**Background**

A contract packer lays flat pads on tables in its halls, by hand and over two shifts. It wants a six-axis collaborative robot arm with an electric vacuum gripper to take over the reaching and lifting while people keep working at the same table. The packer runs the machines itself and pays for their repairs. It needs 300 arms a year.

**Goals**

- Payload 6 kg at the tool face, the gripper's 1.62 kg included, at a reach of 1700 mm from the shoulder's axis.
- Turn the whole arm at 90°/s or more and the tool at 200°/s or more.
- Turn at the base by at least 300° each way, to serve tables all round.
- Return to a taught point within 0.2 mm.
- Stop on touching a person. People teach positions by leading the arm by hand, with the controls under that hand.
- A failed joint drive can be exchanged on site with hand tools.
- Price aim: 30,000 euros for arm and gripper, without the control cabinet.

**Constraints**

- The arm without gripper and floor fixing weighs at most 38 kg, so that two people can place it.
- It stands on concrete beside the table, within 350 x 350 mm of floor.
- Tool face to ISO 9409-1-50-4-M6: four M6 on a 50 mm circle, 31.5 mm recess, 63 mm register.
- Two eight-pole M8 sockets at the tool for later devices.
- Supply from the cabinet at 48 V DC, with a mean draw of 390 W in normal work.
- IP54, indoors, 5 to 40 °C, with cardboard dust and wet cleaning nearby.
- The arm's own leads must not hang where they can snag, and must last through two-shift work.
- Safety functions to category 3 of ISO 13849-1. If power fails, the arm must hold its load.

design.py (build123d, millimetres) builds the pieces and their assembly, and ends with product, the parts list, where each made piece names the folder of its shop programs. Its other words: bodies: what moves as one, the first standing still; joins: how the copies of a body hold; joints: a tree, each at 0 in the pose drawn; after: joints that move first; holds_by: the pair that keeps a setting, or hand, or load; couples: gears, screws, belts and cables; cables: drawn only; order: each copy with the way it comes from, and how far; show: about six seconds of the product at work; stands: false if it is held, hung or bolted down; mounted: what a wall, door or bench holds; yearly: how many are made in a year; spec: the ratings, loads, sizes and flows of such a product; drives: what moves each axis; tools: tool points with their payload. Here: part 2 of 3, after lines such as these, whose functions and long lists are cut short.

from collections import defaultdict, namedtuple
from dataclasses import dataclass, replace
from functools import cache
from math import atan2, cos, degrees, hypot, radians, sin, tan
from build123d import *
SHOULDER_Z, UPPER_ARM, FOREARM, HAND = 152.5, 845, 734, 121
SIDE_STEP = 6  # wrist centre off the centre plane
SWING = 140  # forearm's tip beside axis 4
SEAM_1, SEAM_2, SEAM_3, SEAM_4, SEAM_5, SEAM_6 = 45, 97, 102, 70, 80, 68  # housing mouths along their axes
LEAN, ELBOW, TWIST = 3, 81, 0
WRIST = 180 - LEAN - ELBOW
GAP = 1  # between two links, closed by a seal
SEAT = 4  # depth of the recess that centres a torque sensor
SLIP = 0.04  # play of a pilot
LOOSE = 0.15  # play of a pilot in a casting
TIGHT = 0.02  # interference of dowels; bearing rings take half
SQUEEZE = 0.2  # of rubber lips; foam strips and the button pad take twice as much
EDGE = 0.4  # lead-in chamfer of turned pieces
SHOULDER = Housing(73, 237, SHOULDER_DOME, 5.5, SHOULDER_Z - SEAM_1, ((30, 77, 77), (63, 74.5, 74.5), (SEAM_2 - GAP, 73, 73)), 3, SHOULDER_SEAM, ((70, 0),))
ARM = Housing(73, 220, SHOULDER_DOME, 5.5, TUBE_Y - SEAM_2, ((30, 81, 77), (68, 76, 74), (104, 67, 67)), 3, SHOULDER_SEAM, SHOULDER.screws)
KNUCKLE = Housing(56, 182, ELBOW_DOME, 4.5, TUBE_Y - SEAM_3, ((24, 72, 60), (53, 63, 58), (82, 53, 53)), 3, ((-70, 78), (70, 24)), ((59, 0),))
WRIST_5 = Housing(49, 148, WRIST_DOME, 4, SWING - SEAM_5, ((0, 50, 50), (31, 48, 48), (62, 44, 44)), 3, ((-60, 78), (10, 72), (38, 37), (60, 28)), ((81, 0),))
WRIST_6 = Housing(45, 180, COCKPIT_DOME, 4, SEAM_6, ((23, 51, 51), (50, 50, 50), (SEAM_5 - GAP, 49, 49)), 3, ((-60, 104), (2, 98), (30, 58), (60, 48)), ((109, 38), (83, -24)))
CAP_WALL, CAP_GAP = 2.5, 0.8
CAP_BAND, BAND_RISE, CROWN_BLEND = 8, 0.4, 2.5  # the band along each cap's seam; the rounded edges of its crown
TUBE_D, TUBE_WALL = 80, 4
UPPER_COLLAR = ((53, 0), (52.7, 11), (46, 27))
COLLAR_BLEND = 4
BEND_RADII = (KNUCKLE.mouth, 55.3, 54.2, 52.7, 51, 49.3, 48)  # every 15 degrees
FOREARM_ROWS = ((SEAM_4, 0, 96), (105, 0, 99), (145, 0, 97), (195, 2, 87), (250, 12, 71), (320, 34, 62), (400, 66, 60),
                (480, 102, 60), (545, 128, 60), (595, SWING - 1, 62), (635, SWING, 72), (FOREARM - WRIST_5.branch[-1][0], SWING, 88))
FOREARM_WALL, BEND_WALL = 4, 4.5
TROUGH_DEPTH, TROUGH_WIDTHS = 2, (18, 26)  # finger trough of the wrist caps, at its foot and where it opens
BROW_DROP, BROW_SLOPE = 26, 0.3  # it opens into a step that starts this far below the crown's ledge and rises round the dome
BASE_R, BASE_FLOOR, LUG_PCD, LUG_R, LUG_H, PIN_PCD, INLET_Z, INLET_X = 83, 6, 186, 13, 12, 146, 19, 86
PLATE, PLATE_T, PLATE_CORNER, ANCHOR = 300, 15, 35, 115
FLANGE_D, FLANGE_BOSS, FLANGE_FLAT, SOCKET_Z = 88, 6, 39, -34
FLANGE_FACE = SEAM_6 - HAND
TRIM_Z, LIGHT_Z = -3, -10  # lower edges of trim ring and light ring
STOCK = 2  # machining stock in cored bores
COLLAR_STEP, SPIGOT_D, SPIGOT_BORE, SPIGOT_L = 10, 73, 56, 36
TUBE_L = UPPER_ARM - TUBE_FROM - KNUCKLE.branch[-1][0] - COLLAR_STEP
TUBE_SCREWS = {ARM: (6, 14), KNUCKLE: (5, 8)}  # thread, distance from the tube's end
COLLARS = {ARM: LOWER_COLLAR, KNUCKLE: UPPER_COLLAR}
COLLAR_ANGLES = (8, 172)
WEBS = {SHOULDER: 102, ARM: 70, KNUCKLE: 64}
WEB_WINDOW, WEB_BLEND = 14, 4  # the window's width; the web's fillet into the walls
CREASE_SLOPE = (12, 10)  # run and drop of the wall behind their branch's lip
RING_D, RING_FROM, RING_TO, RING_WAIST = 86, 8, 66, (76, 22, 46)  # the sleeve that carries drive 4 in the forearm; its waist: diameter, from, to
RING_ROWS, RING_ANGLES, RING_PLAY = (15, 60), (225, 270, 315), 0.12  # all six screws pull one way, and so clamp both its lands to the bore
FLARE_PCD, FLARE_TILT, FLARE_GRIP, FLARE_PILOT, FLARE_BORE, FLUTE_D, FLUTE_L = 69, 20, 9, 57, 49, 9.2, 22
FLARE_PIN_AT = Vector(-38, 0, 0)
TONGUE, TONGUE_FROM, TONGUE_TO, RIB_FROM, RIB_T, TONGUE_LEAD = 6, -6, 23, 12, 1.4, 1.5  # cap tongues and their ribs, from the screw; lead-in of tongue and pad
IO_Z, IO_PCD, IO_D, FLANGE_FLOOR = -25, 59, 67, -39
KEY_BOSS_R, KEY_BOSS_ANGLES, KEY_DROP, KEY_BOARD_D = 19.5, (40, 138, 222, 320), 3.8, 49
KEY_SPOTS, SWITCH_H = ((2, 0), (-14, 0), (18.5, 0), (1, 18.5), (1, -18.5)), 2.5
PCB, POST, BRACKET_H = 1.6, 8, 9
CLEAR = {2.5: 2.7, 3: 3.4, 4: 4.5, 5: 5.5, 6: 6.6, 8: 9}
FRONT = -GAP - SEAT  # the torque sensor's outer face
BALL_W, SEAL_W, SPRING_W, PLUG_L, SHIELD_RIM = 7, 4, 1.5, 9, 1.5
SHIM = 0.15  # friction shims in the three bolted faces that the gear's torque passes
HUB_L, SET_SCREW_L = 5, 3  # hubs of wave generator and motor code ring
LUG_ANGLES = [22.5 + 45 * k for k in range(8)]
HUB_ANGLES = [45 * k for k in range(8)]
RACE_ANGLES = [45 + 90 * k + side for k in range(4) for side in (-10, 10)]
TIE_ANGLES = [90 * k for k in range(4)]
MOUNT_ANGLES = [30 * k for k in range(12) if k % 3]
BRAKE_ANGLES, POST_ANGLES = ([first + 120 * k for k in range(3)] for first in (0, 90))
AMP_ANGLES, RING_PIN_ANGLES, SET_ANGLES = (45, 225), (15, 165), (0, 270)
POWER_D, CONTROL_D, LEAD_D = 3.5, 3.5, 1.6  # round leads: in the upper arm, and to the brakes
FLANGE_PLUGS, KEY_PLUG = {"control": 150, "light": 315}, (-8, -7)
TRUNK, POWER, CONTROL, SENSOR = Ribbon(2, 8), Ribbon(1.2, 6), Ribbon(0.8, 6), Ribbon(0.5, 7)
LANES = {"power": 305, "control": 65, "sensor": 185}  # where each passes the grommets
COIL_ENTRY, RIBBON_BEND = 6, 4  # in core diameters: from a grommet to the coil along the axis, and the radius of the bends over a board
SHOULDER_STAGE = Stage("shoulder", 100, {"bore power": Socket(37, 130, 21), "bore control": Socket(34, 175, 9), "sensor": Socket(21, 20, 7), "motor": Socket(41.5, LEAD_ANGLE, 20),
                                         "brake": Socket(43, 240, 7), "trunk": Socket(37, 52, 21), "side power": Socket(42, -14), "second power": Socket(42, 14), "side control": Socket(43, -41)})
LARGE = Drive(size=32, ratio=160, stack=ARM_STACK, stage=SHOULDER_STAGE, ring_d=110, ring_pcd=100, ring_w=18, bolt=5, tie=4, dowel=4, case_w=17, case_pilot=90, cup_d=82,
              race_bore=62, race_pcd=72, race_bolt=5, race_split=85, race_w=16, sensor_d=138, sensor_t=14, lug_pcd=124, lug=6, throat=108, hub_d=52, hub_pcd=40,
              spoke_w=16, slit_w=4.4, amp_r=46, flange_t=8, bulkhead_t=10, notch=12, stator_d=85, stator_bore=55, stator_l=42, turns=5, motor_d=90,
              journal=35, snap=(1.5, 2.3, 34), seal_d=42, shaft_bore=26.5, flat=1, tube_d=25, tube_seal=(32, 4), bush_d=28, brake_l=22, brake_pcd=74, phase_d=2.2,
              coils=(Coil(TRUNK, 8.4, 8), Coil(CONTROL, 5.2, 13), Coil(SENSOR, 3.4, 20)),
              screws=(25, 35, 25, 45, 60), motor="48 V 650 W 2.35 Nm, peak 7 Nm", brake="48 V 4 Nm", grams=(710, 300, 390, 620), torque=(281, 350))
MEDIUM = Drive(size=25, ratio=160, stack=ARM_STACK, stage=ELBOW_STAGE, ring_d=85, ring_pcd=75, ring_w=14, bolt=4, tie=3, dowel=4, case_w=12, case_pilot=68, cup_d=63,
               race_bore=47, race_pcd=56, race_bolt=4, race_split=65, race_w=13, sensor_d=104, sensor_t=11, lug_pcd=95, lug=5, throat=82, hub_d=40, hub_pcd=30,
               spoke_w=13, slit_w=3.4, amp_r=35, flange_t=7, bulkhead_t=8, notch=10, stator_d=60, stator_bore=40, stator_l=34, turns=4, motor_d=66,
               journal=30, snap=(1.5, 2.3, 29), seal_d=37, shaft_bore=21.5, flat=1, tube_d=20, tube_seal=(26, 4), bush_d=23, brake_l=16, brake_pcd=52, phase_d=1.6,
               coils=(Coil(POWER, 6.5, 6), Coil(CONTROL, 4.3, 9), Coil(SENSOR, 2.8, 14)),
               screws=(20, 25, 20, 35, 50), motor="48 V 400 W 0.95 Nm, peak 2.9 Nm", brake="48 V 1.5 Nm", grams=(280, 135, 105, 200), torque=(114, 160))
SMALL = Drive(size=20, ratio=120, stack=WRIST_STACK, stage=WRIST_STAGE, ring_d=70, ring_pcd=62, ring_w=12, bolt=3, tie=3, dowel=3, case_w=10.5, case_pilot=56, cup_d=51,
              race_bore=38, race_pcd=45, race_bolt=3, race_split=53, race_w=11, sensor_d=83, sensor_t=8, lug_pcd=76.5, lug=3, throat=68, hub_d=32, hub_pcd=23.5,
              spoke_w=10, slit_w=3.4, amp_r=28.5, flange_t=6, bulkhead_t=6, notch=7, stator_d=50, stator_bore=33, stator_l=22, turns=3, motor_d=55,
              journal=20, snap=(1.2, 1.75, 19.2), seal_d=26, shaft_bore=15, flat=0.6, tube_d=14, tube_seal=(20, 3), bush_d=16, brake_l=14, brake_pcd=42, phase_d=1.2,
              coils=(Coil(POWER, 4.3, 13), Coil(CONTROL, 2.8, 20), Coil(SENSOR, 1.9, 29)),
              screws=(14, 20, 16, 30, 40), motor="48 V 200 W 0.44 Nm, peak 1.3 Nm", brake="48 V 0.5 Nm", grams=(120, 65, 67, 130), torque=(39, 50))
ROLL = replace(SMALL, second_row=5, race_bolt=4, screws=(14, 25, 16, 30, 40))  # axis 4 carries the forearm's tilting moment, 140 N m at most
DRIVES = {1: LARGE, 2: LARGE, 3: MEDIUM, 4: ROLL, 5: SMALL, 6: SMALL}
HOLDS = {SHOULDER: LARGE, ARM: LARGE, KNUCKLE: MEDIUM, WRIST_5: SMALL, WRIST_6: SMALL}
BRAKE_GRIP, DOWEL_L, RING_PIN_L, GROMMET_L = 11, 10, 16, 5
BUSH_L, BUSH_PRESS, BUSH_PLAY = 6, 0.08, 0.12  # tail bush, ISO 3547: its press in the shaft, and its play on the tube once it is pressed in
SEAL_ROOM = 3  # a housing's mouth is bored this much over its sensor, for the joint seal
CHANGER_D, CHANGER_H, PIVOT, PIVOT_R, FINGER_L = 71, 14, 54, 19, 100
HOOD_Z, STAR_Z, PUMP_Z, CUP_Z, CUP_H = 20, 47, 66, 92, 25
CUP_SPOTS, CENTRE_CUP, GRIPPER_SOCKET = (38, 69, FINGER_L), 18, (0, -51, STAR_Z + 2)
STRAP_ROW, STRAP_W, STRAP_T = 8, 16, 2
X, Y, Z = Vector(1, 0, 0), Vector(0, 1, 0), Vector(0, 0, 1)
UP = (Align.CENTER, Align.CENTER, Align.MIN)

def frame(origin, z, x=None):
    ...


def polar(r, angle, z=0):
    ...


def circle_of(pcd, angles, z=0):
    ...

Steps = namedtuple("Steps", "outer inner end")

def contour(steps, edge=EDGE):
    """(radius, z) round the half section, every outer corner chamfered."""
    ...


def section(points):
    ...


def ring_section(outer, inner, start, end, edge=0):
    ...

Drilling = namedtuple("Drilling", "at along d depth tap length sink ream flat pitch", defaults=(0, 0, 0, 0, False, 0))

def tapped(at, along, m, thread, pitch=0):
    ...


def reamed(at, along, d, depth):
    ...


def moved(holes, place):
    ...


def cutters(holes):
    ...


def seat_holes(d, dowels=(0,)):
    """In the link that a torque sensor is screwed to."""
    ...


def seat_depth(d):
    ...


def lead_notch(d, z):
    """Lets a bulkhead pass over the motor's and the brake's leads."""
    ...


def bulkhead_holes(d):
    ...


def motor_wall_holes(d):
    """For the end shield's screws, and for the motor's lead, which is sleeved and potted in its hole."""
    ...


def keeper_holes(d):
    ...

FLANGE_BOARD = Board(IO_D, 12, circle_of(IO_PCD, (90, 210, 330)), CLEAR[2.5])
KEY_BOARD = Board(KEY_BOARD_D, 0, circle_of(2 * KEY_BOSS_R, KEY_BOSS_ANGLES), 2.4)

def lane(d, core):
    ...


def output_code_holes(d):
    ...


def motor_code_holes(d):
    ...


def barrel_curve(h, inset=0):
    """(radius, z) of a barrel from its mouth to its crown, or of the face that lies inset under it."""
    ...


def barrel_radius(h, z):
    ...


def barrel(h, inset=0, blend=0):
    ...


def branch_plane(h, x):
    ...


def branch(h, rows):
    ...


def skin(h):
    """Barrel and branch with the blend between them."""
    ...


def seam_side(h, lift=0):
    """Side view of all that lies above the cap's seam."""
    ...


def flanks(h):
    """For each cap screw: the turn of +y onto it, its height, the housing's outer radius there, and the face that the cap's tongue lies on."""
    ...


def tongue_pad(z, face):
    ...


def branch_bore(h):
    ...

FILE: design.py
@cache
def room(h):
    """The cored hollow of a housing, before its bulkhead's ring."""
    (x0, a0, b0), (x1, a1, b1), (x2, a2, b2) = h.branch
    end = x2 - (h.wall if h in COLLARS else 14 if h is WRIST_5 else seat_depth(HOLDS[h]))
    share = (end - x1) / (x2 - x1)
    rows = [(x0 + h.wall * bool(x0), a0 - 1, b0 - 1), (x1, a1, b1), (end, a1 + (a2 - a1) * share, b1 + (b2 - b1) * share)]
    pads = [turn * tongue_pad(z, face) for turn, z, _, face in flanks(h)]
    with BuildPart() as hollow:
        add(barrel(h, h.wall))
        add(branch(h, [(x, a - h.wall, b - h.wall) for x, a, b in rows]))
        if h in WEBS:
            d, (x, a, b) = HOLDS[h], rows[0]
            add(branch(h, [(x - run, a - h.wall - drop, b - h.wall - drop) for run, drop in (CREASE_SLOPE, (0, 0))]))
            revolve(ring_section(4 * x2, d.pilot + 2 * d.notch, d.bulkhead_z, d.bulkhead_back), Axis.Z, mode=Mode.SUBTRACT)
            sides = hollow.faces().filter_by(Plane.XY).filter_by_position(Axis.Z, d.bulkhead_z - 1, d.bulkhead_back + 1)
            fillet([edge for side in sides for edge in side.outer_wire().edges()], WEB_BLEND)
            with BuildSketch(Plane((end - WEB_WINDOW / 2, 0, d.bulkhead_z - WEB_BLEND - 1))):
                SlotOverall(WEBS[h], WEB_WINDOW, rotation=90)
            extrude(amount=d.bulkhead_t + 2 * (WEB_BLEND + 1))
        with BuildSketch(branch_plane(h, end - 1)):
            Circle(branch_bore(h) / 2)
        extrude(amount=x2 - end + 1 + (COLLAR_STEP + SPIGOT_L) * (h in COLLARS))
        add(pads, mode=Mode.SUBTRACT)
        if h is WRIST_5:  # its wide mouth has a rim for the joint seal
            revolve(ring_section(2 * h.mouth, mouth_d(SMALL) - 2 * STOCK, 0, SEAT + 1), Axis.Z, mode=Mode.SUBTRACT)
    return hollow.part


def step_d(collar):
    return 2 * (collar[1][0] - CAP_WALL) - 0.2


def socket_steps(h):
    """The seat of the collar and the spigot for the tube, along the branch from its end."""
    return Steps([(step_d(COLLARS[h]), -1), (SPIGOT_D - 0.1, COLLAR_STEP)], [(0, -1)], COLLAR_STEP + SPIGOT_L)


def branch_end(h):
    return Location(branch_plane(h, h.branch[-1][0]))


def recess_d(h):
    return FLARE_PILOT if h is WRIST_5 else HOLDS[h].sensor_d


def recess(d):
    """A centring recess with its lead-in, down from z = 0."""
    with BuildPart() as cut:
        revolve(section([(0, -SEAT), (d / 2, -SEAT), (d / 2, -EDGE), (d / 2 + EDGE, 0), (0, 0)]), Axis.Z)
    return cut.part


def flare_lines(side):
    """Where the flare's eight screws cross the joint face, and the way to their heads: they lean outward, so that drill and driver clear the forearm."""
    return [(polar(FLARE_PCD / 2, a), polar(sin(radians(FLARE_TILT)), a, side * cos(radians(FLARE_TILT)))) for a in LUG_ANGLES]


def branch_holes(h):
    if h in COLLARS:
        m, rise = TUBE_SCREWS[h]
        holes = [tapped(polar(SPIGOT_D / 2, a, COLLAR_STEP + rise), polar(-1, a), m, 11) for a in LUG_ANGLES]
        holes += [tapped(polar(step_d(COLLARS[h]) / 2, a + half, COLLAR_STEP / 2), polar(-1, a + half), 3, 6.5) for a in COLLAR_ANGLES for half in (0, 180)]
    elif h is WRIST_5:
        holes = [tapped(p + out * 0.5, -out, 4, 8.8) for p, out in flare_lines(1)] + [reamed(FLARE_PIN_AT, -Z, 3 - TIGHT, DOWEL_L / 2)]
    else:
        holes = moved(seat_holes(HOLDS[h]), Pos(0, 0, GAP))
    return moved(holes, branch_end(h))


def flank_holes(h):
    return [hole for turn, z, r, pad in flanks(h) for hole in moved([Drilling(Vector(0, r, z), -Y, CLEAR[3], r - pad + 1, sink=7.4)], turn)]


def mouth_d(d):
    return d.sensor_d + 1.5


def make_housing(h):
    d = HOLDS[h]
    with BuildPart() as bulkhead:
        revolve(ring_section(2 * barrel_radius(h, d.bulkhead_z) - h.wall, d.pilot, d.bulkhead_z, d.bulkhead_back), Axis.Z)
        extrude(lead_notch(d, d.bulkhead_z), d.bulkhead_t, mode=Mode.SUBTRACT)
    with BuildPart() as housing:
        add(skin(h))
        if h in COLLARS:
            revolve(branch_end(h) * section(contour(socket_steps(h))), Axis((0, 0, h.fork), X))
        else:
            add(branch_end(h) * recess(recess_d(h)), mode=Mode.SUBTRACT)
        add(room(h), mode=Mode.SUBTRACT)
        add(bulkhead.part)
        Cylinder(mouth_d(d) / 2, d.bulkhead_z, align=UP, mode=Mode.SUBTRACT)
        add(Rot(180, 0, 0) * recess(d.sensor_d + SEAL_ROOM), mode=Mode.SUBTRACT)
        extrude(seam_side(h), 100, both=True, mode=Mode.SUBTRACT)
        add(cutters(bulkhead_holes(d) + branch_holes(h) + flank_holes(h)), mode=Mode.SUBTRACT)
    return housing.part


def trough(h, inset=0):
    """The finger trough on a wrist cap's outer side with the step that it opens into, or the swelling behind them."""
    narrow, wide = (w / 2 + inset for w in TROUGH_WIDTHS)
    foot, brow = h.length - h.seam[0][1] + 10 - inset, h.length - h.dome.curve[-1][1] - BROW_DROP - inset
    floor, rise = [(r - TROUGH_DEPTH, z) for r, z in barrel_curve(h, inset)], Vector(1, 0, BROW_SLOPE)
    with BuildPart() as scoop:
        with BuildSketch(Plane.YZ.offset(-60)) as outline:
            Polygon((-narrow, foot), (narrow, foot), (wide, brow), (60, brow), (60, brow + 50), (-60, brow + 50), (-60, brow), (-wide, brow), align=None)
            fillet(outline.vertices().group_by(Axis.Y)[0], narrow - 1)
            fillet(outline.vertices().filter_by(lambda v: abs(abs(v.X) - wide) < 0.01), 12 - inset)
        extrude(amount=45, dir=rise)
        with BuildSketch(Plane.YZ.offset(-60)):
            with Locations((0, brow + 25)):
                Rectangle(120, 50)
        extrude(amount=110, dir=rise)
        with BuildSketch(Plane.XZ):
            with BuildLine():
                Spline(*floor)
                Polyline(floor[-1], (floor[-1][0] - 1, h.length + 60), (0, h.length + 60), (0, 0), floor[0])
            make_face()
        revolve(axis=Axis.Z, mode=Mode.SUBTRACT)
    return scoop.part


def keys(play=0):
    """The five buttons: two in a column and three round them."""
    with BuildSketch() as outline:
        for start, end in ((-29, 29), (51, 124), (236, 309)):
            with BuildSketch():
                Circle(23)
                Circle(14, mode=Mode.SUBTRACT)
                Polygon((0, 0), *[tuple(polar(40, a))[:2] for a in (start, end)], align=None, mode=Mode.INTERSECT)
        with Locations(KEY_SPOTS[0]):
            Rectangle(15, 13)
        with Locations(KEY_SPOTS[1]):
            Rectangle(12, 16)
        fillet(outline.vertices(), 2.5)
        if play:
            offset(amount=-play)
    return outline.sketch


def cap_outside(h):
    with BuildPart() as outside:
        add(barrel(h, -BAND_RISE))
        extrude(seam_side(h, CAP_BAND), 100, both=True, mode=Mode.SUBTRACT)
        add(barrel(h, blend=CROWN_BLEND))
        if HOLDS[h] is SMALL:
            add(trough(h), mode=Mode.SUBTRACT)
    return outside.part


def cap_inside(h):
    ceiling = h.length - CAP_WALL
    with BuildPart() as inside:
        add(barrel(h, CAP_WALL, CAP_WALL / 2))
        for turn, z, _, pad in flanks(h):
            with BuildSketch(Plane.XY.offset(z + RIB_FROM)):
                with Locations(turn * Pos(0, pad - TONGUE + 7)), GridLocations(TONGUE + RIB_T + 0.35, 0, 2, 1):
                    Rectangle(RIB_T, 14)
            extrude(amount=h.length - z, taper=-0.6, mode=Mode.SUBTRACT)
        if HOLDS[h] is SMALL:
            add(trough(h, CAP_WALL), mode=Mode.SUBTRACT)
        if h is WRIST_6:
            extrude(Pos(0, 0, ceiling - 1) * keys(), CAP_WALL + 1)
            with Locations(*circle_of(2 * KEY_BOSS_R, KEY_BOSS_ANGLES, ceiling - KEY_DROP)):  # bosses for the button board
                Cone(2.3, 2.4, KEY_DROP + 1, align=UP, mode=Mode.SUBTRACT)
                Cylinder(0.85, KEY_DROP + 1.2, align=UP)
    return inside.part


def tongue_hole():
    return tapped(Vector(0, TONGUE / 2, 0), -Y, 3, TONGUE + 1.5)


def make_cap_tongue():
    """Bonded between two ribs of a cap, in a jig that sets the seal's squeeze; it reaches down into the housing and takes the cap's screw"""
    with BuildPart() as tongue:
        with BuildSketch(Plane.XY.offset(TONGUE_FROM)):
            Rectangle(TONGUE, TONGUE)
        extrude(amount=TONGUE_TO - TONGUE_FROM)
        chamfer(tongue.faces().sort_by(Axis.Z)[0].edges(), TONGUE_LEAD)
        add(cutters([tongue_hole()]), mode=Mode.SUBTRACT)
    return tongue.part


def make_cap(h):
    with BuildPart() as cap:
        add(cap_outside(h))
        add(cap_inside(h), mode=Mode.SUBTRACT)
        extrude(seam_side(h, CAP_GAP), 100, both=True, mode=Mode.INTERSECT)
    return cap.part


def make_cap_seal(h):
    """Drawn at its free thickness; cap and housing squeeze it by a third."""
    with BuildPart() as seal:
        extrude(seam_side(h, -SQUEEZE), 100, both=True)
        extrude(seam_side(h, CAP_GAP + SQUEEZE), 100, both=True, mode=Mode.SUBTRACT)
        add(barrel(h, 0.2), mode=Mode.INTERSECT)
        add(barrel(h, CAP_WALL - 0.2), mode=Mode.SUBTRACT)
    return seal.part


def make_button_pad():
    """A silicone mat that stands on the button board by its rim, and by a rib on each side of the two inner keys."""
    with BuildPart() as pad:
        revolve(section(contour(Steps([(KEY_BOARD_D + 1, -2 * SQUEEZE)], [(KEY_BOARD_D - 2, -2 * SQUEEZE), (0, SWITCH_H + 0.3)], KEY_DROP), 0)), Axis.Z)
        with Locations((-3, 0, 0)), GridLocations(0, 22, 1, 2):
            Box(16, 1.5, KEY_DROP, align=UP)
        extrude(Pos(0, 0, KEY_DROP) * keys(0.3), CAP_WALL + 0.5)
        with Locations(*KEY_BOARD.screws):
            Cylinder(2.5, KEY_DROP, align=UP, mode=Mode.SUBTRACT)
    return pad.part


# ================================================================ upper arm
TUBE_STEPS = Steps([(TUBE_D, 0)], [(SPIGOT_D, 0), (TUBE_D - 2 * TUBE_WALL, SPIGOT_L + 1), (SPIGOT_D, TUBE_L - SPIGOT_L - 1)], TUBE_L)


def tube_holes():
    (low, rise), (high, drop) = TUBE_SCREWS[ARM], TUBE_SCREWS[KNUCKLE]
    return [Drilling(polar(TUBE_D / 2, a, z), polar(-1, a), m + 0.2, TUBE_WALL + 1) for m, z in ((low, rise), (high, TUBE_L - drop)) for a in LUG_ANGLES]


def make_upper_arm_tube():
    with BuildPart() as tube:
        revolve(section(contour(TUBE_STEPS)), Axis.Z)
        add(cutters(tube_holes()), mode=Mode.SUBTRACT)
    return tube.part


def collar_forms(rows):
    """The solids that a collar's outer and inner face enclose."""
    (r0, _), (r1, z1), (r2, z2) = rows
    neck, forms = TUBE_D / 2 + 0.3, []
    inner = [(r1 - CAP_WALL + 0.15, 0), (r1 - CAP_WALL, z1 - 0.6), (r2 - 1.6, z2 - CAP_WALL), (neck, z2 - CAP_WALL), (neck, z2)]
    for line, blend in ((rows, COLLAR_BLEND), (inner, COLLAR_BLEND - CAP_WALL)):
        with BuildPart() as form:
            with BuildSketch(Plane.XZ) as half:
                Polygon((0, 0), *line, (0, z2), align=None)
                fillet(half.vertices().filter_by(lambda v: v.X > neck + 1 and v.Y > 1), blend)
            revolve(axis=Axis.Z)
            split(bisect_by=Plane((0, 0.1, 0), z_dir=(0, 1, -tan(radians(0.6)))))  # the split faces have draft
        forms.append(form.part)
    return forms


def collar_holes(rows):
    """Two flush screws hold each half."""
    return [Drilling(polar(rows[0][0] - 0.4, a, COLLAR_STEP / 2), polar(-1, a), CLEAR[3], 4.5, sink=7.2) for a in COLLAR_ANGLES]


def make_collar_half(rows):
    outside, inside = collar_forms(rows)
    with BuildPart() as collar:
        add(outside)
        add(inside, mode=Mode.SUBTRACT)
        add(cutters(collar_holes(rows)), mode=Mode.SUBTRACT)
    return collar.part


# ================================================================ elbow bend and forearm
def pipe(rings):
    """A smooth body through circles: (x, z, tilt, radius)."""
    with BuildPart() as body:
        for x, z, tilt, r in rings:
            with BuildSketch(Plane((x, 0, z), x_dir=(-cos(radians(tilt)), 0, sin(radians(tilt))), z_dir=(sin(radians(tilt)), 0, cos(radians(tilt))))):
                Circle(r)
        loft()
    return body.part


BEND_X, BEND_Z = SEAM_3 - SIDE_STEP - GAP, SEAM_4 - GAP
BEND_RINGS = [(BEND_X * (1 - sin(radians(15 * k))), BEND_Z * (1 - cos(radians(15 * k))), 15 * k - 90, r) for k, r in enumerate(BEND_RADII)]
BEND_ENDS = ((MEDIUM, frame((BEND_X, 0, 0), X, Z)), (SMALL, frame((0, 0, BEND_Z), Z, X)))


def bend_holes(d, end):
    return moved(seat_holes(d), end * Pos(0, 0, GAP))


def bend_room():
    with BuildPart() as hollow:
        add(pipe([(x, z, tilt, r - BEND_WALL) for x, z, tilt, r in BEND_RINGS]))
        for d, end in BEND_ENDS:  # a flange inside each end
            with Locations(end * Pos(0, 0, -seat_depth(d))):
                Cylinder(d.sensor_d / 2 + 7, seat_depth(d) + 1, align=UP, mode=Mode.SUBTRACT)
                Cylinder(d.throat / 2, seat_depth(d) + 1, align=UP)
    return hollow.part


def make_elbow_bend():
    with BuildPart() as bend:
        add(pipe(BEND_RINGS))
        add(bend_room(), mode=Mode.SUBTRACT)
        for d, end in BEND_ENDS:
            add(end * recess(d.sensor_d), mode=Mode.SUBTRACT)
            add(cutters(bend_holes(d, end)), mode=Mode.SUBTRACT)
    return bend.part


def forearm_rings():
    rows = FOREARM_ROWS
    tilts = [degrees(atan2(b[1] - a[1], b[0] - a[0])) for a, b in zip(rows[:1] + rows, rows[1:] + rows[-1:])]
    return [(side, far - SEAM_4, tilt * (0 < side < SWING), d / 2) for (far, side, d), tilt in zip(rows, tilts)]


FOREARM_TIP = Pos(SWING, 0, FOREARM_ROWS[-1][0] - SEAM_4)


def forearm_room():
    """The wall thickens at the root for the drive's seat, and at the tip for the flare's screws."""
    return pipe([(x, z, tilt, min(r - FOREARM_WALL, RING_D / 2 - STOCK if x < SWING / 2 else FLARE_BORE / 2)) for x, z, tilt, r in forearm_rings()])

def root_holes():
    """Six flush screws on the underside clamp the forearm to its drive ring"""
    return [Drilling(polar(49, a, z), polar(-1, a), CLEAR[5], 8, sink=12.4) for z in RING_ROWS for a in RING_ANGLES]


def flare_pin_hole():
    return moved([reamed(FLARE_PIN_AT, -Z, 3.05, DOWEL_L / 2 + 0.5)], FOREARM_TIP)


def flutes():
    return moved([Drilling(p + out * (FLARE_GRIP + FLUTE_L), -out, FLUTE_D, FLUTE_L) for p, out in flare_lines(-1)], FOREARM_TIP)


def flare_holes():
    """Countersunk in the ends of the flutes."""
    return moved([Drilling(p + out * (FLARE_GRIP - 0.6), -out, CLEAR[4], FLARE_GRIP + 0.5, sink=FLUTE_D - 1.2) for p, out in flare_lines(-1)], FOREARM_TIP)


def make_forearm():
    with BuildPart() as spigot:
        revolve(ring_section(FLARE_PILOT - LOOSE, FLARE_BORE + 2, -1, SEAT - 0.5, EDGE), Axis.Z)
    with BuildPart() as forearm:
        add(pipe(forearm_rings()))
        add(forearm_room(), mode=Mode.SUBTRACT)
        add(FOREARM_TIP * spigot.part)
        Cylinder(RING_D / 2, RING_TO, align=UP, mode=Mode.SUBTRACT)
        add(Rot(180, 0, 0) * recess(RING_D), mode=Mode.SUBTRACT)
        add(cutters(root_holes() + flutes()), mode=Mode.SUBTRACT)
        add(cutters(flare_holes() + flare_pin_hole()), mode=Mode.SUBTRACT)
    return forearm.part


DRIVE_RING_STEPS = Steps([(RING_D - RING_PLAY, RING_FROM)], [(ROLL.ring_d + 1, RING_FROM), (ROLL.pilot, ROLL.bulkhead_z), (ROLL.ring_d + 1, ROLL.bulkhead_back)], RING_TO)


def drive_ring_holes():
    return [tapped(polar(RING_D / 2, a, z), polar(-1, a), 5, 10) for z in RING_ROWS for a in RING_ANGLES]


def make_drive_ring():
    with BuildPart() as ring:
        revolve(section(contour(DRIVE_RING_STEPS)), Axis.Z)
        revolve(ring_section(RING_D, *RING_WAIST), Axis.Z, mode=Mode.SUBTRACT)
        extrude(lead_notch(ROLL, ROLL.bulkhead_z), ROLL.bulkhead_t, mode=Mode.SUBTRACT)
        add(cutters(bulkhead_holes(ROLL) + drive_ring_holes()), mode=Mode.SUBTRACT)
    return ring.part


# ================================================================ tool flange, ISO 9409-1-50-4-M6
TOOL_PCD, TOOL_RECESS, TOOL_REGISTER, TOOL_ANGLES = 50, 31.5, 63, (45, 135, 225, 315)
FLANGE_STEPS = Steps([(TOOL_REGISTER, FLANGE_FACE), (FLANGE_D, FLANGE_FACE + FLANGE_BOSS), (SMALL.sensor_d - SLIP, LIGHT_Z)],
                     [(TOOL_RECESS, FLANGE_FACE), (0, FLANGE_FACE + 6), (IO_PCD - 7, FLANGE_FLOOR), (SMALL.throat, IO_Z)], FRONT)
STRIP_W, STRIP_T, STRIP_ARC, STRIP_Z = 3, 1, 345, -7.3  # LED strip round the flange's neck
LIGHT_STEPS = Steps([(FLANGE_D + 1, LIGHT_Z)], [(SMALL.sensor_d + 0.2, LIGHT_Z), (SMALL.sensor_d + 2 * STRIP_T + 0.6, LIGHT_Z + 1)], TRIM_Z)
TRIM_STEPS = Steps([(FLANGE_D + 1, TRIM_Z)], [(SMALL.sensor_d + 0.2, TRIM_Z)], -GAP)
NICHE_W, NICHE_Z = 24, -22  # milled flats round the two tool sockets


def tool_holes():
    return [tapped(p, Z, 6, 8) for p in circle_of(TOOL_PCD, TOOL_ANGLES, FLANGE_FACE)] + [reamed(polar(TOOL_PCD / 2, 0, FLANGE_FACE), Z, 6, 6)]


def flange_top_holes():
    return seat_holes(SMALL, (0, 180)) + [tapped(p + Z * IO_Z, -Z, 2.5, 5.5) for p in FLANGE_BOARD.screws]


def socket_holes():
    return [tapped(polar(FLANGE_FLAT, a, SOCKET_Z), polar(-1, a), 8, 16, 1) for a in (0, 180)]


def lamp_holes():
    """The way for the LED strip's two wires."""
    return [Drilling(polar(SMALL.sensor_d / 2, FLANGE_PLUGS["light"], STRIP_Z), polar(-1, FLANGE_PLUGS["light"]), 2.5, 9)]


def make_led_strip():
    neck = SMALL.sensor_d - SLIP
    with BuildPart() as strip:
        revolve(ring_section(neck + 2 * STRIP_T, neck, -STRIP_W / 2, STRIP_W / 2), Axis.Z, STRIP_ARC)
    return strip.part


def niche(side, inset=0):
    with BuildSketch(Plane.YZ.offset(side * FLANGE_FLAT)) as flat:
        with Locations((0, NICHE_Z - 20)):
            RectangleRounded(NICHE_W - 2 * inset, 40 - 2 * inset, max(4.5 - inset, 0.5))
    return flat.sketch


def make_flange_body():
    with BuildPart() as flange:
        revolve(section(contour(FLANGE_STEPS, 0.8)), Axis.Z)
        for side in (1, -1):
            extrude(niche(side), side * 6, mode=Mode.SUBTRACT)
        add(cutters(tool_holes() + flange_top_holes() + socket_holes() + lamp_holes()), mode=Mode.SUBTRACT)
    return flange.part


def make_flange_ring(steps, edge):
    with BuildPart() as ring:
        revolve(section(contour(steps, edge)), Axis.Z)
    return ring.part


# ================================================================ base
BASE_TOP = SEAM_1 - GAP
INLET = tapped(Vector(-INLET_X, 0, INLET_Z), X, 20, 12, 1.5)._replace(depth=36)


def base_outside(stock=0):
    """The foot with its four lugs and the boss of the arm cable's socket; stock lies on the faces that are machined."""
    r = SHOULDER.mouth
    with BuildPart() as foot:
        with BuildSketch(Plane.XZ):
            with BuildLine():
                Polyline((r + 0.4, 27), (r - stock / 42.5, BASE_TOP + stock), (0, BASE_TOP + stock), (0, -stock), (BASE_R + stock / 30, -stock), (BASE_R - 0.3, 9))
                RadiusArc((BASE_R - 0.3, 9), (r + 0.4, 27), 23)
            make_face()
        revolve(axis=Axis.Z)
        with BuildSketch(Plane.XY.offset(LUG_H + 1.5)):
            with PolarLocations(LUG_PCD / 2 - 12, 4, 45):
                SlotCenterToCenter(24, 2 * LUG_R)
        extrude(amount=-LUG_H - 1.5 - stock, taper=-3)
        with BuildSketch(Plane.YZ.offset(-60)) as boss:
            Polygon((-17 - stock / 35, -stock), (17 + stock / 35, -stock), (16, 35), (-16, 35), align=None)
            fillet(boss.vertices().group_by(Axis.Y)[-1], 14)
        extrude(amount=60 - INLET_X - 1.5 * stock)
    return foot.part


def base_room():
    r = LARGE.throat / 2
    with BuildPart() as hollow:
        revolve(section([(0, BASE_FLOOR), (r - 1, BASE_FLOOR), (r + 0.5, BASE_TOP + 5), (0, BASE_TOP + 5)]), Axis.Z)
        fillet(hollow.edges().sort_by(Axis.Z)[0], 3)
    return hollow.part


def foot_holes():
    return [Drilling(p, Z, CLEAR[8], LUG_H + 3) for p in circle_of(LUG_PCD, TOOL_ANGLES)] + [reamed(p, Z, 5.05, 7) for p in circle_of(PIN_PCD, (90, 270))]


def make_base():
    with BuildPart() as base:
        add(base_outside())
        add(base_room(), mode=Mode.SUBTRACT)
        add(Pos(0, 0, BASE_TOP) * recess(LARGE.sensor_d), mode=Mode.SUBTRACT)
        with Locations(*circle_of(LUG_PCD, TOOL_ANGLES, LUG_H)):  # spot faces
            Cylinder(9, 5, align=UP, mode=Mode.SUBTRACT)
        add(cutters(moved(seat_holes(LARGE), Pos(0, 0, SEAM_1)) + foot_holes() + [INLET]), mode=Mode.SUBTRACT)
    return base.part


def plate_holes():
    return ([tapped(p, -Z, 8, PLATE_T + 2.5) for p in circle_of(LUG_PCD, TOOL_ANGLES)] + [reamed(p, -Z, 5 - TIGHT, 6) for p in circle_of(PIN_PCD, (90, 270))]
            + [Drilling(Vector(x, y, 0), -Z, 11, PLATE_T + 1) for x in (-ANCHOR, ANCHOR) for y in (-ANCHOR, ANCHOR)])


def make_floor_plate():
    with BuildPart() as plate:
        with BuildSketch() as outline:
            Rectangle(PLATE, PLATE)
            chamfer(outline.vertices(), PLATE_CORNER)
        extrude(amount=-PLATE_T)
        add(cutters(plate_holes()), mode=Mode.SUBTRACT)
    return plate.part


# ================================================================ bought gripper and straps
def make_tool_changer():
    with BuildPart() as changer:
        revolve(section(contour(Steps([(TOOL_RECESS - SLIP, -4), (CHANGER_D, 0)], [(0, -4), (30, 6)], CHANGER_H), 0.8)), Axis.Z)
        with Locations((0, CHANGER_D / 2 - 1, CHANGER_H / 2)):  # release button
            Box(18, 6, 7)
        with Locations(*circle_of(TOOL_PCD, TOOL_ANGLES, CHANGER_H)):
            CounterBoreHole(CLEAR[6] / 2, 5.5, CHANGER_H - 6)
        add(cutters([reamed(polar(TOOL_PCD / 2, 0), Z, 6 - TIGHT, 5)]), mode=Mode.SUBTRACT)
    return changer.part


def star(z):
    """The gripper's four-lobed outline."""
    with BuildSketch(Plane.XY.offset(z)) as outline:
        for turn in (45, 135):
            SlotCenterToCenter(2 * hypot(PIVOT, PIVOT), 2 * PIVOT_R, rotation=turn)
        fillet(outline.vertices().filter_by(lambda v: hypot(v.X, v.Y) < PIVOT), 48)
    return outline.sketch


def make_gripper_body():
    with BuildPart() as body:
        extrude(star(STAR_Z), PUMP_Z - STAR_Z)
        with BuildSketch(Plane.XY.offset(PUMP_Z)):
            RectangleRounded(76, 76, 12)
        extrude(amount=CUP_Z - PUMP_Z)
        revolve(section(contour(Steps([(29.9, 6.5), (CHANGER_D, CHANGER_H), (56, HOOD_Z)], [(0, 6.5)], STAR_Z + 1), 0.8)), Axis.Z)
        with Locations(GRIPPER_SOCKET):  # cable socket
            Cylinder(7, 14, align=UP)
        with Locations((0, 0, PUMP_Z)), GridLocations(2 * PIVOT, 2 * PIVOT, 2, 2):
            Cylinder(6, 12, align=UP)
        add(cutters(centre_ports()), mode=Mode.SUBTRACT)
    return body.part


def centre_ports():
    return [tapped(Vector(x, y, CUP_Z), -Z, 6, 6) for x in (-CENTRE_CUP, CENTRE_CUP) for y in (-CENTRE_CUP, CENTRE_CUP)]


def make_gripper_hood():
    with BuildPart() as hood:
        extrude(star(STAR_Z - 16), 16)
        fillet(hood.faces().sort_by(Axis.Z)[0].edges(), 8)
        revolve(section([(0, HOOD_Z), (CHANGER_D / 2, HOOD_Z), (38, HOOD_Z + 6), (44, STAR_Z - 9), (0, STAR_Z - 9)]), Axis.Z)
        Cylinder(28, STAR_Z, align=UP, mode=Mode.SUBTRACT)
    return hood.part


def finger_ports():
    return [tapped(Vector(x, 0, CUP_Z), -Z, 6, 6)._replace(depth=7) for x in CUP_SPOTS]


def make_gripper_arm():
    """Steps down so that its tip folds in under the next arm's hub."""
    hub, tip = PUMP_Z + 14, CUP_Z - 10
    with BuildPart() as arm:
        with BuildSketch(Plane.XY.offset(PUMP_Z)):
            Circle(PIVOT_R - 2)
            Rectangle(FINGER_L, 17, align=(Align.MIN, Align.CENTER))
            with Locations((FINGER_L, 0)):
                Circle(11)
        extrude(amount=CUP_Z - PUMP_Z)
        extrude(section([(-20, PUMP_Z), (38, PUMP_Z), (74, tip), (120, tip), (120, CUP_Z), (29, CUP_Z), (18, hub), (-20, hub)]), 20, both=True, mode=Mode.INTERSECT)
        extrude(section([(24, PUMP_Z - 1), (104, PUMP_Z - 1), (104, tip + 1), (74, tip + 1), (38, PUMP_Z + 1), (24, PUMP_Z + 1)]), 4, both=True, mode=Mode.SUBTRACT)
        Cylinder(6.03, PUMP_Z + 12.2, align=UP, mode=Mode.SUBTRACT)
        add(cutters(finger_ports()), mode=Mode.SUBTRACT)
    return arm.part


def make_suction_cup():
    with BuildPart() as cup:
        revolve(section([(1.5, -4.5), (3, -4.5), (3, 0), (6.5, 0), (6.5, 7), (8, 9), (14.5, 14), (9, 18), (15, CUP_H), (13, CUP_H), (7, 18), (12, 14), (1.5, 9)]), Axis.Z)
    return cup.part


def make_strap(d):
    """A hook-and-loop strap with an eye for the tool cable."""
    with BuildPart() as strap:
        with BuildSketch():
            Circle(d / 2 + STRAP_T)
            with Locations((d / 2 + 6, 0)):
                Circle(6)
                Circle(3.5, mode=Mode.SUBTRACT)
            Circle(d / 2, mode=Mode.SUBTRACT)
        extrude(amount=STRAP_W / 2, both=True)
    return strap.part


def make_strain_gauge():
    with BuildPart() as gauge:
        Box(3, 6, 0.2, align=UP)
    return gauge.part


# ================================================================ where the links stand
FOOT = Pos(0, 0, PLATE_T)
UPPER = FOOT * Pos(0, 0, SHOULDER_Z) * Rot(0, -LEAN, 0)
FORE = UPPER * Pos(0, -SIDE_STEP, UPPER_ARM) * Rot(0, -ELBOW, 0)
PALM = FORE * Pos(0, 0, FOREARM) * Rot(0, -WRIST, 0)
# Each drive has a case side, fast in its housing, and an output side, fast to the neighbouring link.
CASE = {1: FOOT * frame((0, 0, SEAM_1), Z, -Y), 2: UPPER * frame((0, -SEAM_2, 0), -Y, Z), 3: UPPER * frame((0, -SEAM_3, UPPER_ARM), -Y, -Z),
        4: FORE * frame((0, 0, SEAM_4), Z, -Y), 5: FORE * frame((0, -SEAM_5, FOREARM), -Y, -Z), 6: PALM * frame((0, 0, SEAM_6), -Z, -Y)}
OUTPUT = {1: CASE[1], 2: CASE[1] * branch_end(SHOULDER) * Pos(0, 0, GAP), 3: FORE * frame((0, SIDE_STEP - SEAM_3, 0), -Y, Z),
          4: CASE[4], 5: CASE[6] * branch_end(WRIST_6) * Pos(0, 0, GAP), 6: CASE[6] * Rot(0, 0, TWIST)}
LINKS = ["base", "shoulder", "upper arm", "elbow", "forearm", "wrist", "flange"]
CASE_LINK = {1: "shoulder", 2: "upper arm", 3: "upper arm", 4: "forearm", 5: "forearm", 6: "wrist"}
OUTPUT_LINK = {1: "base", 2: "shoulder", 3: "elbow", 4: "elbow", 5: "wrist", 6: "flange"}
BASE_AT = CASE[1] * Pos(0, 0, -SEAM_1)
TUBE_AT = CASE[2] * branch_end(ARM) * Pos(0, 0, COLLAR_STEP)
BEND_AT = CASE[4] * Pos(0, 0, -SEAM_4)
TOOL = OUTPUT[6] * frame((0, 0, FLANGE_FACE), -Z, X)
KEY_Z = WRIST_6.length - CAP_WALL - KEY_DROP  # top of the button board
ARM_STRAP = CASE[4] * Pos(forearm_rings()[STRAP_ROW][0], 0, forearm_rings()[STRAP_ROW][1]) * Rot(0, forearm_rings()[STRAP_ROW][2], 25)
TUBE_STRAP = TUBE_AT * Pos(0, 0, TUBE_L + COLLAR_STEP - UPPER_COLLAR[-1][1] - STRAP_W / 2 - 1) * Rot(0, 0, 20)

PLACES, BODIES, JOINS, SCREWS = defaultdict(list), defaultdict(list, base=[]), [], {}


def put(piece, link, *places):
    """Adds copies of a piece to a link and gives their names."""
    names = [f"{piece}-{len(PLACES[piece]) + k}" for k in range(1, len(places) + 1)]
    PLACES[piece] += places
    BODIES[link] += names
    return names


def join(these, those, how):
    JOINS.extend([a, b, how] for a in these for b in those)


def point(place, *at):
    return (place * Pos(*at)).position


def way(place, direction=Z):
    return point(place, direction) - place.position


def step(names, place, direction=Z, travel=60):
    return {"put": names, "from": way(place, direction), "travel": travel}


SCREW_NAMES = {"ISO4762": "Cap screw M", "ISO7380": "Button screw M", "ISO10642": "Countersunk screw M", "TAPPING": "Tapping screw "}


def screw_in(link, place, spots, d, length, head=Z, kind="ISO4762"):
    """The step that drives screws at these spots, their heads facing one way."""
    piece = f"{SCREW_NAMES[kind]}{d}x{length}"
    SCREWS[piece] = (kind, d, length)
    return step(put(piece, link, *[place * frame(p, head) for p in spots]), place, head, length + 2)


def screw_round(link, place, holes, d, length, kind, sunk=0):
    return [screw_in(link, place, [h.at + h.along * sunk], d, length, -h.along, kind) for h in holes]


def sunk_screws(link, place, holes, d, length):
    return screw_round(link, place, holes, d, length, "ISO10642", holes[0].sink / 2 - 1.12 * d)


MOTORS, SENSORS, COUPLES = {}, {}, []


def cartridge(n):
    """The steps that build drive n on the bench, from its torque sensor up, one fit at a time."""
    d, case, out, fixed, turned, rotor = DRIVES[n], CASE[n], OUTPUT[n], CASE_LINK[n], OUTPUT_LINK[n], f"rotor {n}"
    s = d.stack

    def one(piece, link, z=d.second_row):
        return put(f"{piece} {d.size}", link, (out if link == turned else case) * Pos(0, 0, z))

    def own(piece, link):
        return put(f"{piece} {d.label}", link, out if link == turned else case)

    def front(names, travel=40):
        return step(names, case, -Z, travel)

    def rear(names, travel=40):
        return step(names, case, Z, travel)

    def group(name, *steps):
        return {"group": f"{name} {n}", "steps": list(steps)}

    def set_screws(link, shaft_d, flat, z):
        return [step(put("Set screw", link, case * frame(polar(shaft_d / 2 - sunk + SET_SCREW_L, a, z), polar(1, a))), case, polar(1, a), 25) for a, sunk in zip(SET_ANGLES, (flat, 0))]

    housing, seal, shield = one("Motor housing", fixed), one("Shaft seal", fixed, d.seal_z), one("End shield", fixed)
    outer = [one("Ball bearing outer ring", fixed, z) for z in (d.ball_z, d.plug_z)]
    inner = [one("Ball bearing inner ring", rotor, z) for z in (d.ball_z, d.plug_z)]
    core, winding, shaft, magnets = one("Stator core", fixed), one("Stator winding", fixed), one("Motor shaft", rotor), one("Rotor", rotor)
    spring = one("Wave spring", fixed, d.plug_z + BALL_W)
    brake = one("Brake magnet", fixed, d.brake_z) + one("Brake armature", fixed, d.brake_z) + one("Brake disc", rotor, d.brake_z)
    bush, tube_seal = one("Tail bush", rotor, d.shaft_end - BUSH_L), one("Tube seal", rotor, d.tube_seal_z)
    spline, cam, flexspline = one("Circular spline", fixed), one("Wave generator", rotor), one("Flexspline", turned)
    races = own("Crossed roller outer ring", fixed) + own("Crossed roller inner ring", turned)
    sensor, tube = own("Torque sensor", turned), own("Cable tube", turned)
    gauges = put("Strain gauge", turned, *[out * Rot(0, 0, a) * Pos(d.throat / 2 - 2.5, 0, FRONT - 0.2) for a in TIE_ANGLES])
    pins = put(f"Long dowel {d.dowel}", fixed, *[case * Pos(p) for p in circle_of(d.ring_pcd, RING_PIN_ANGLES, d.flange_z + (d.flange_t - RING_PIN_L) / 2)])
    grommet = put(f"Grommet {d.size}", turned, case * Pos(0, 0, FRONT))
    # The brake disc is not fixed: it floats on the shaft's flat between plate and armature.
    for these, those, how in ((seal + outer[0] + pins, housing, "press"), (inner[0] + inner[1] + bush, shaft, "press"), (core, housing, "glue"), (magnets, shaft, "glue"),
                              (tube + gauges, sensor, "glue"), (tube_seal, cam, "press"), (grommet, tube, "press")):
        join(these, those, how)
    MOTORS[n], SENSORS[n] = core + magnets, sensor
    COUPLES.append({"follows": f"motor {n}", "drive": f"axis {n}", "ratio": d.ratio * (1 if fixed == LINKS[n] else -1), "between": cam + flexspline, "unit": True})
    amp_spots, over_tube = circle_of(2 * d.amp_r, AMP_ANGLES, FRONT), d.board_z
    gear = [
        {"put": sensor}, front(gauges), rear(one("Hub O-ring", turned, 0)), rear(races), screw_in(turned, out, circle_of(d.race_pcd, RACE_ANGLES, FRONT), d.race_bolt, d.screws[2], -Z),
        rear(one("Hub shim", turned, d.hub_back - SHIM)), rear(flexspline), screw_in(turned, out, circle_of(d.hub_pcd, HUB_ANGLES, FRONT), d.hub_bolt, d.screws[1], -Z),
        rear(one("Gear case", fixed)), rear(spline), rear(tube, 70)]
    motor = [
        {"put": housing}, rear(pins), front(seal),
        group("shaft", {"put": shaft}, rear(bush), front(outer[0] + inner[0]), front(one("Snap ring", rotor, d.ball_z - d.snap[0]))), rear([f"@shaft {n}"], 110),
        rear(one("Bearing keeper", fixed, d.floor_z), 100), *sunk_screws(fixed, case * Pos(0, 0, d.floor_z), keeper_holes(d), 2.5, 6),
        rear(core + winding, 100), rear(magnets, 90), rear(outer[1] + inner[1], 50), rear(spring), rear(shield, 50), *sunk_screws(fixed, case, motor_wall_holes(d)[:3], 3, 6),
        group("cam", {"put": cam}, front(tube_seal)), front([f"@cam {n}"]), *set_screws(rotor, d.end_d, d.flat, d.cam_z - HUB_L / 2), front(one("Spline shim", fixed, d.flange_z))]
    return [
        # The wave generator goes last into the meshed and greased gear; the shaft has no brake yet, and is turned by its free end meanwhile.
        *gear, group("motor", *motor), rear([f"@motor {n}"], over_tube), screw_in(fixed, case, circle_of(d.ring_pcd, TIE_ANGLES, d.tie_seat), d.tie, d.screws[3]),
        rear(brake, 50), screw_in(fixed, case, circle_of(d.brake_pcd, BRAKE_ANGLES, d.brake_z + BRAKE_GRIP), 3, 16),
        rear(one("Motor code ring", rotor, d.motor_code_z)),
        rear(put("Board post", fixed, *[case * Pos(p) for p in circle_of(s.pcd, POST_ANGLES, d.brake_back)])),
        rear(put(f"Encoder board {s.name}", fixed, case * Pos(0, 0, d.reader_z))),
        rear(put("Board post", fixed, *[case * Pos(p) for p in circle_of(s.pcd, POST_ANGLES, d.reader_z + PCB)])),
        # With the board fast, each code ring is slid against a 0.4 feeler strip on its reader chips and locked from between the posts.
        *set_screws(rotor, d.end_d, d.flat, d.motor_code_z + motor_code_holes(d)[0].at.Z),
        rear(put(f"Output code ring {d.size}", turned, case * Pos(0, 0, d.code_z))), *set_screws(turned, d.tube_seat, 0, d.code_z + output_code_holes(d)[0].at.Z),
        rear(one("Bulkhead shim", fixed, d.flange_back), over_tube),
        front(put("Board post", turned, *[out * frame(p, -Z) for p in amp_spots])),
        front(put(f"Amplifier board {d.size}", turned, out * frame((0, 0, FRONT - POST), -Z, Y))),
        screw_in(turned, out, [p - Z * (POST + PCB) for p in amp_spots], 2.5, 6, -Z),
        # Last, beside the link that the drive goes on: its leads, their coils nested, are threaded through the tube from the front, plugs first,
        # and the slit grommet is closed round them and pushed home through the amplifier board's hole.
        front(grommet)]


def mount_output(n, dowels=(0,)):
    """Screws drive n, by its torque sensor, to the link that it turns against."""
    d, out, link = DRIVES[n], OUTPUT[n], OUTPUT_LINK[n]
    pins = put(f"Dowel {d.dowel}", link, *[out * Pos(p) for p in circle_of(d.lug_pcd, dowels, FRONT - DOWEL_L / 2 + 0.6)])
    join(pins, [("Base-1", "Shoulder housing-1", "Elbow bend-1", "Elbow bend-1", "Axis 6 housing-1", "Flange body-1")[n - 1]], "press")
    seal = put(f"Joint seal {d.size}", link, out)
    join(seal, SENSORS[n], "glue")
    return [step(pins, out), {"group": f"drive {n}", "steps": CARTRIDGES[n]}, step([f"@drive {n}"], out),
            screw_in(link, out, circle_of(d.lug_pcd, LUG_ANGLES, d.sensor_back), d.lug, d.screws[0]), step(seal, out, Z, 190)]


def mount_case(n):
    """Once the housing is on: the screws through its bulkhead, the drive board and the cable bracket."""
    d, case, link = DRIVES[n], CASE[n], CASE_LINK[n]
    top = d.board_top + BRACKET_H
    bracket, grommet = put(f"Cable bracket {d.stage.name}", link, case * Pos(0, 0, d.board_top)), put(f"Grommet {d.size}", link, case * Pos(0, 0, d.grommet_z))
    join(grommet, bracket, "press")
    return [screw_in(link, case, circle_of(d.ring_pcd, MOUNT_ANGLES, d.bulkhead_back), d.bolt, d.screws[4]),
            step(put(f"Drive board {d.stage.name}", link, case * Pos(0, 0, d.board_z)), case), step(bracket, case),
            screw_in(link, case, circle_of(d.stack.pcd, POST_ANGLES, top), 2.5, 16), step(grommet, case)]


def close_cap(n, h, name, fittings=()):
    case, link = CASE[n], CASE_LINK[n]
    place = case * Pos(0, 0, h.length - SHOULDER.length) if h is ARM else case  # axes 1 and 2 share their cap
    cap, tongues = put(name, link, place), put("Cap tongue", link, *[case * turn * Pos(0, pad - TONGUE / 2 - SLIP, z) for turn, z, _, pad in flanks(h)])
    seal = put(f"{name} seal", link, place)
    join(tongues + seal, cap, "glue")
    return [{"group": f"cap {n}", "steps": [{"put": cap}, step(tongues, case, -Z), step(seal, case, -Z), *fittings]},
            step([f"@cap {n}"], case, Z, 90), *sunk_screws(link, case, flank_holes(h), 3, 12)]


def fit_collar(n, h, name):
    steps = []
    for turn in (0, 180):
        place = CASE[n] * branch_end(h) * Rot(0, 0, turn)
        steps += [step(put(name, "upper arm", place), place, Y, 80), *sunk_screws("upper arm", place, collar_holes(COLLARS[h]), 3, 8)]
    return steps


def fit_gripper():
    body, hood, changer = put("Gripper body", "flange", TOOL), put("Gripper hood", "flange", TOOL), put("Tool changer", "flange", TOOL)
    pin = put("Dowel 6", "flange", TOOL * Pos(TOOL_PCD / 2, 0, -DOWEL_L / 2))
    arms, cups = [], put("Suction cup", "flange", *[TOOL * Pos(h.at) for h in centre_ports()])
    for k, place in enumerate(FINGERS, 1):
        arms += put("Gripper arm", f"gripper arm {k}", place)
        cups += put("Suction cup", f"gripper arm {k}", *[place * Pos(h.at) for h in finger_ports()])
    join(pin, changer, "press")
    join(body, changer, "clamp")  # the changer locks by a hook and a sprung latch of its own, which its button frees
    return [{"group": "changer", "steps": [{"put": changer}, step(pin, TOOL, -Z)]}, step(["@changer"], TOOL),
            screw_in("flange", TOOL, circle_of(TOOL_PCD, TOOL_ANGLES, 6), 6, 12),
            step(body + hood + arms, TOOL), step(cups, TOOL)]


FINGERS = [TOOL * Rot(0, 0, a) * Pos(-PIVOT, PIVOT) for a in TIE_ANGLES]
CARTRIDGES = {n: cartridge(n) for n in DRIVES}
FLARE = CASE[4] * FOREARM_TIP
FOOT_PINS = put("Dowel 5", "base", *[BASE_AT * Pos(p) for p in circle_of(PIN_PCD, (90, 270), -DOWEL_L / 2)])
FLARE_PIN = put("Dowel 3", "forearm", FLARE * Pos(FLARE_PIN_AT - Z * (DOWEL_L / 2 + 0.4)))

FLANGE_STEPS_OF_WORK = [
    {"put": put("Flange body", "flange", OUTPUT[6])},
    *[step(put("Tool socket", "flange", OUTPUT[6] * frame(h.at, -h.along)), OUTPUT[6], -h.along) for h in socket_holes()],
    *[step(put("Dust cap", "flange", OUTPUT[6] * frame(h.at - h.along * 5, -h.along)), OUTPUT[6], -h.along) for h in socket_holes()],
    step(put("Flange board", "flange", OUTPUT[6] * Pos(0, 0, IO_Z)), OUTPUT[6]),
    screw_in("flange", OUTPUT[6], [p + Z * (IO_Z + PCB) for p in FLANGE_BOARD.screws], 2.5, 6),
    step(put("Light ring", "flange", OUTPUT[6]), OUTPUT[6]),
    step(put("LED strip", "flange", OUTPUT[6] * Pos(0, 0, STRIP_Z) * Rot(0, 0, FLANGE_PLUGS["light"] - 3)), OUTPUT[6]),
    step(put("Trim ring", "flange", OUTPUT[6]), OUTPUT[6]), *mount_output(6, (0, 180))]
COCKPIT_STEPS = [
    step(put("Button pad", "wrist", CASE[6] * Pos(0, 0, KEY_Z)), CASE[6], -Z, 120),
    step(put("Button board", "wrist", CASE[6] * Pos(0, 0, KEY_Z - PCB)), CASE[6], -Z, 120),
    screw_in("wrist", CASE[6], [p + Z * (KEY_Z - PCB) for p in KEY_BOARD.screws], 2.2, 6, -Z, "TAPPING")]
WRIST_STEPS = [
    {"put": put("Axis 6 housing", "wrist", CASE[6])}, {"group": "flange", "steps": FLANGE_STEPS_OF_WORK}, step(["@flange"], CASE[6], -Z, 130), *mount_case(6),
    *mount_output(5), step(put("Axis 5 housing", "forearm", CASE[5]), CASE[5], Z, 130), *mount_case(5), step(FLARE_PIN, FLARE, -Z)]
ELBOW_STEPS = [{"put": put("Elbow bend", "elbow", BEND_AT)}, *mount_output(3)]

ORDER = [
    {"put": put("Floor plate", "base", BASE_AT)}, step(FOOT_PINS, BASE_AT), step(put("Base", "base", BASE_AT), BASE_AT),
    step(put("Washer M8", "base", *[BASE_AT * Pos(p) for p in circle_of(LUG_PCD, TOOL_ANGLES, LUG_H)]), BASE_AT),
    screw_in("base", BASE_AT, circle_of(LUG_PCD, TOOL_ANGLES, LUG_H + 1.6), 8, 25),
    step(put("Arm cable socket", "base", BASE_AT * frame(INLET.at, -X, Y)), BASE_AT, -X),
    *mount_output(1), step(put("Shoulder housing", "shoulder", CASE[1]), CASE[1], Z, 180), *mount_case(1),
    *mount_output(2), step(put("Arm housing", "upper arm", CASE[2]), CASE[2], Z, 180), *mount_case(2),
    step(put("Upper arm tube", "upper arm", TUBE_AT), TUBE_AT), *screw_round("upper arm", TUBE_AT, tube_holes()[:8], 6, 12, "ISO7380"),
    step(put("Elbow housing", "upper arm", CASE[3]), TUBE_AT), *screw_round("upper arm", TUBE_AT, tube_holes()[8:], 5, 12, "ISO7380"),
    {"group": "elbow", "steps": ELBOW_STEPS}, step(["@elbow"], CASE[3], -Z, 160), *mount_case(3),
    *mount_output(4), step(put("Drive ring", "forearm", CASE[4]), CASE[4], Z, 130), *mount_case(4),
    step(put("Forearm", "forearm", CASE[4]), CASE[4], Z, 150), *sunk_screws("forearm", CASE[4], root_holes(), 5, 12),
    {"group": "wrist", "steps": WRIST_STEPS}, step(["@wrist"], FLARE),
    *sunk_screws("forearm", CASE[4], flare_holes(), 4, 16),
    *fit_collar(2, ARM, "Lower collar half"), *fit_collar(3, KNUCKLE, "Upper collar half"),
    *close_cap(1, SHOULDER, "Shoulder cap"), *close_cap(2, ARM, "Shoulder cap"), *close_cap(3, KNUCKLE, "Elbow cap"), *close_cap(5, WRIST_5, "Wrist cap"),
    *close_cap(6, WRIST_6, "Cockpit cap", COCKPIT_STEPS), *fit_gripper(),
    {"put": put("Forearm strap", "forearm", ARM_STRAP), "in_place": "tied"}, {"put": put("Tube strap", "upper arm", TUBE_STRAP), "in_place": "tied"}]
join(["Upper arm tube-1"], ["Arm housing-1", "Elbow housing-1"], "glue")  # retaining compound takes up the spigots' play
join(FOOT_PINS, ["Floor plate-1"], "press")
join(FLARE_PIN, ["Axis 5 housing-1"], "press")
join(["Light ring-1"], ["Flange body-1", "Trim ring-1"], "glue")
join(["LED strip-1"], ["Flange body-1"], "glue")
join(["Forearm strap-1"], ["Forearm-1"], "tie")
join(["Tube strap-1"], ["Upper arm tube-1"], "tie")

# ================================================================ harness
MOUTH = 4  # from the middle of a flat socket


def at(link, place, spot, heading):
    return [link, point(place, Vector(spot)), way(place, Vector(heading).normalized())]


def back(run):
    return [[link, spot, -heading] for link, spot, heading in run[::-1]]


def arch(n, start, socket, ribbon=None):
    """From above a point of drive n's board over and down into an upright socket: in a half circle, or a flat lead in two quarter bends."""
    d, case, link = DRIVES[n], CASE[n], CASE_LINK[n]
    r, angle, height, aside = d.stage.sockets[socket]
    end, top = polar(r, angle) - polar(aside, angle + 90), d.board_top + (height if start.length > r else max(height, BRACKET_H))
    across, bend = (end - start).normalized(), RIBBON_BEND * ribbon.d if ribbon else (end - start).length / 2
    crest = [start + across * bend] + [end - across * bend] * bool(ribbon)
    return [at(link, case, start + Z * top, Z), *[at(link, case, p + Z * (top + bend), across) for p in crest],
            at(link, case, end + Z * top, -Z), at(link, case, end + Z * (d.board_top + height / 2), -Z)]


def over_rim(n, socket, bend, up=False):
    """Out of a flat socket of drive n's board, and round a quarter bend."""
    d, case, link = DRIVES[n], CASE[n], CASE_LINK[n]
    r, angle, *_ = d.stage.sockets[socket]
    z, heading = d.board_top + 3, Z if up else -Z
    return [at(link, case, polar(r + MOUTH, angle, z), polar(1, angle)), at(link, case, polar(r + MOUTH + bend, angle, z) + heading * bend, heading)]


def past_rim(n, rim, socket, thickness):
    """Up past the rim of drive n's board, inward to clear the cap, and sideways over into an upright socket."""
    d = DRIVES[n]
    r, angle, height, _ = d.stage.sockets[socket]
    beside = angle + degrees(6 * thickness / r)
    return [at(CASE_LINK[n], CASE[n], polar(rim, beside, d.board_z), Z), *arch(n, polar(max(r, rim - 0.7 * height), beside), socket)]


def coiled(n, core):
    """A lead's coil in the cable tube of drive n."""
    d, (ribbon, r, turns) = DRIVES[n], DRIVES[n].coil[core]
    entry, count = COIL_ENTRY * ribbon.d, 8 * turns
    start, aside = FRONT + GROMMET_L + entry, degrees(entry / 2 / r)
    rise, sweep = d.grommet_z - entry - start, 360 * turns - 2 * aside
    spots = [(LANES[core] + aside + sweep * k / count, start + rise * k / count) for k in range(count + 1)]
    return [at(OUTPUT_LINK[n], CASE[n], polar(r, a, z), polar(r * radians(sweep), a + 90, rise)) for a, z in spots]


def through_bore(n, core):
    """From the output link through the front grommet, the coil and the rear grommet to the drive board."""
    d, case, start = DRIVES[n], CASE[n], lane(DRIVES[n], core)
    return [*[at(OUTPUT_LINK[n], case, start + Z * z, Z) for z in (FRONT - POST, FRONT + GROMMET_L)], *coiled(n, core), at(CASE_LINK[n], case, start + Z * d.grommet_z, Z),
            *arch(n, start, core if core == "sensor" else f"bore {core}", d.coil[core].ribbon)]


def to_branch(n, h, socket):
    """From the drive board down the side of the motor and out through the housing's branch."""
    d, case, link, bend = DRIVES[n], CASE[n], CASE_LINK[n], 3 * POWER_D
    r, angle, *_ = d.stage.sockets[socket]
    wall = polar(r + MOUTH + bend, angle)
    return over_rim(n, socket, bend) + [at(link, case, wall + Z * (h.fork + bend + 12), -Z), at(link, case, (h.branch[-1][0] - 10, wall.Y / 3, h.fork + 8), X)]


def upper_arm_run(socket, side):
    tube = [at("upper arm", TUBE_AT, polar(12, side + turn, z), Z) for turn, z in ((0, SPIGOT_L), (90, TUBE_L / 2), (180, TUBE_L - SPIGOT_L))]
    return to_branch(2, ARM, socket) + tube + back(to_branch(3, KNUCKLE, socket))


def wrist_runs(core, side):
    """From the elbow's board to those of axes 4, 5 and 6; the run in the forearm has 150 mm to spare, to be plugged before the forearm slides home."""
    socket = f"side {core}"
    forearm = [at("forearm", CASE[4], (x, side, far), (sin(radians(tilt)), 0, cos(radians(tilt)))) for x, far, tilt, _ in forearm_rings()[4:-1]]
    return [back(through_bore(3, core)) + through_bore(4, core), over_rim(4, socket, 8.5, up=True) + forearm + back(to_branch(5, WRIST_5, socket)),
            over_rim(6, socket, 3 * POWER_D) + through_bore(5, core)]


def from_inlet(core, side):
    return [at("base", BASE_AT, INLET.at + Vector(10, side, 0), X), *through_bore(1, core)]


def trunk_run():
    """From the board of axis 1 down past its rim, and through axis 2."""
    rim = polar(SHOULDER_STAGE.d / 2 + 6, 6)
    return [*back(arch(1, rim, "trunk", TRUNK)), at(CASE_LINK[1], CASE[1], rim + Z * LARGE.board_z, -Z), *through_bore(2, "power")]


def cables(d, colour, *runs):
    return [{"d": d, "finish": f"{colour} rubber", "through": run} for run in runs]


HARNESS = [*cables(TRUNK.d, "orange", from_inlet("power", -4), trunk_run()),
           *cables(POWER_D, "orange", upper_arm_run("side power", 0), upper_arm_run("second power", 270)), *cables(POWER.d, "orange", *wrist_runs("power", -5)),
           *cables(CONTROL_D, "green", upper_arm_run("side control", 90)),
           *cables(CONTROL.d, "green", from_inlet("control", 4), over_rim(1, "side control", 3 * CONTROL_D) + through_bore(2, "control"),
                   *wrist_runs("control", 5), back(through_bore(6, "control")) + [at("flange", OUTPUT[6], polar(18, FLANGE_PLUGS["control"], IO_Z + PCB + 2), polar(1, FLANGE_PLUGS["control"]))])]
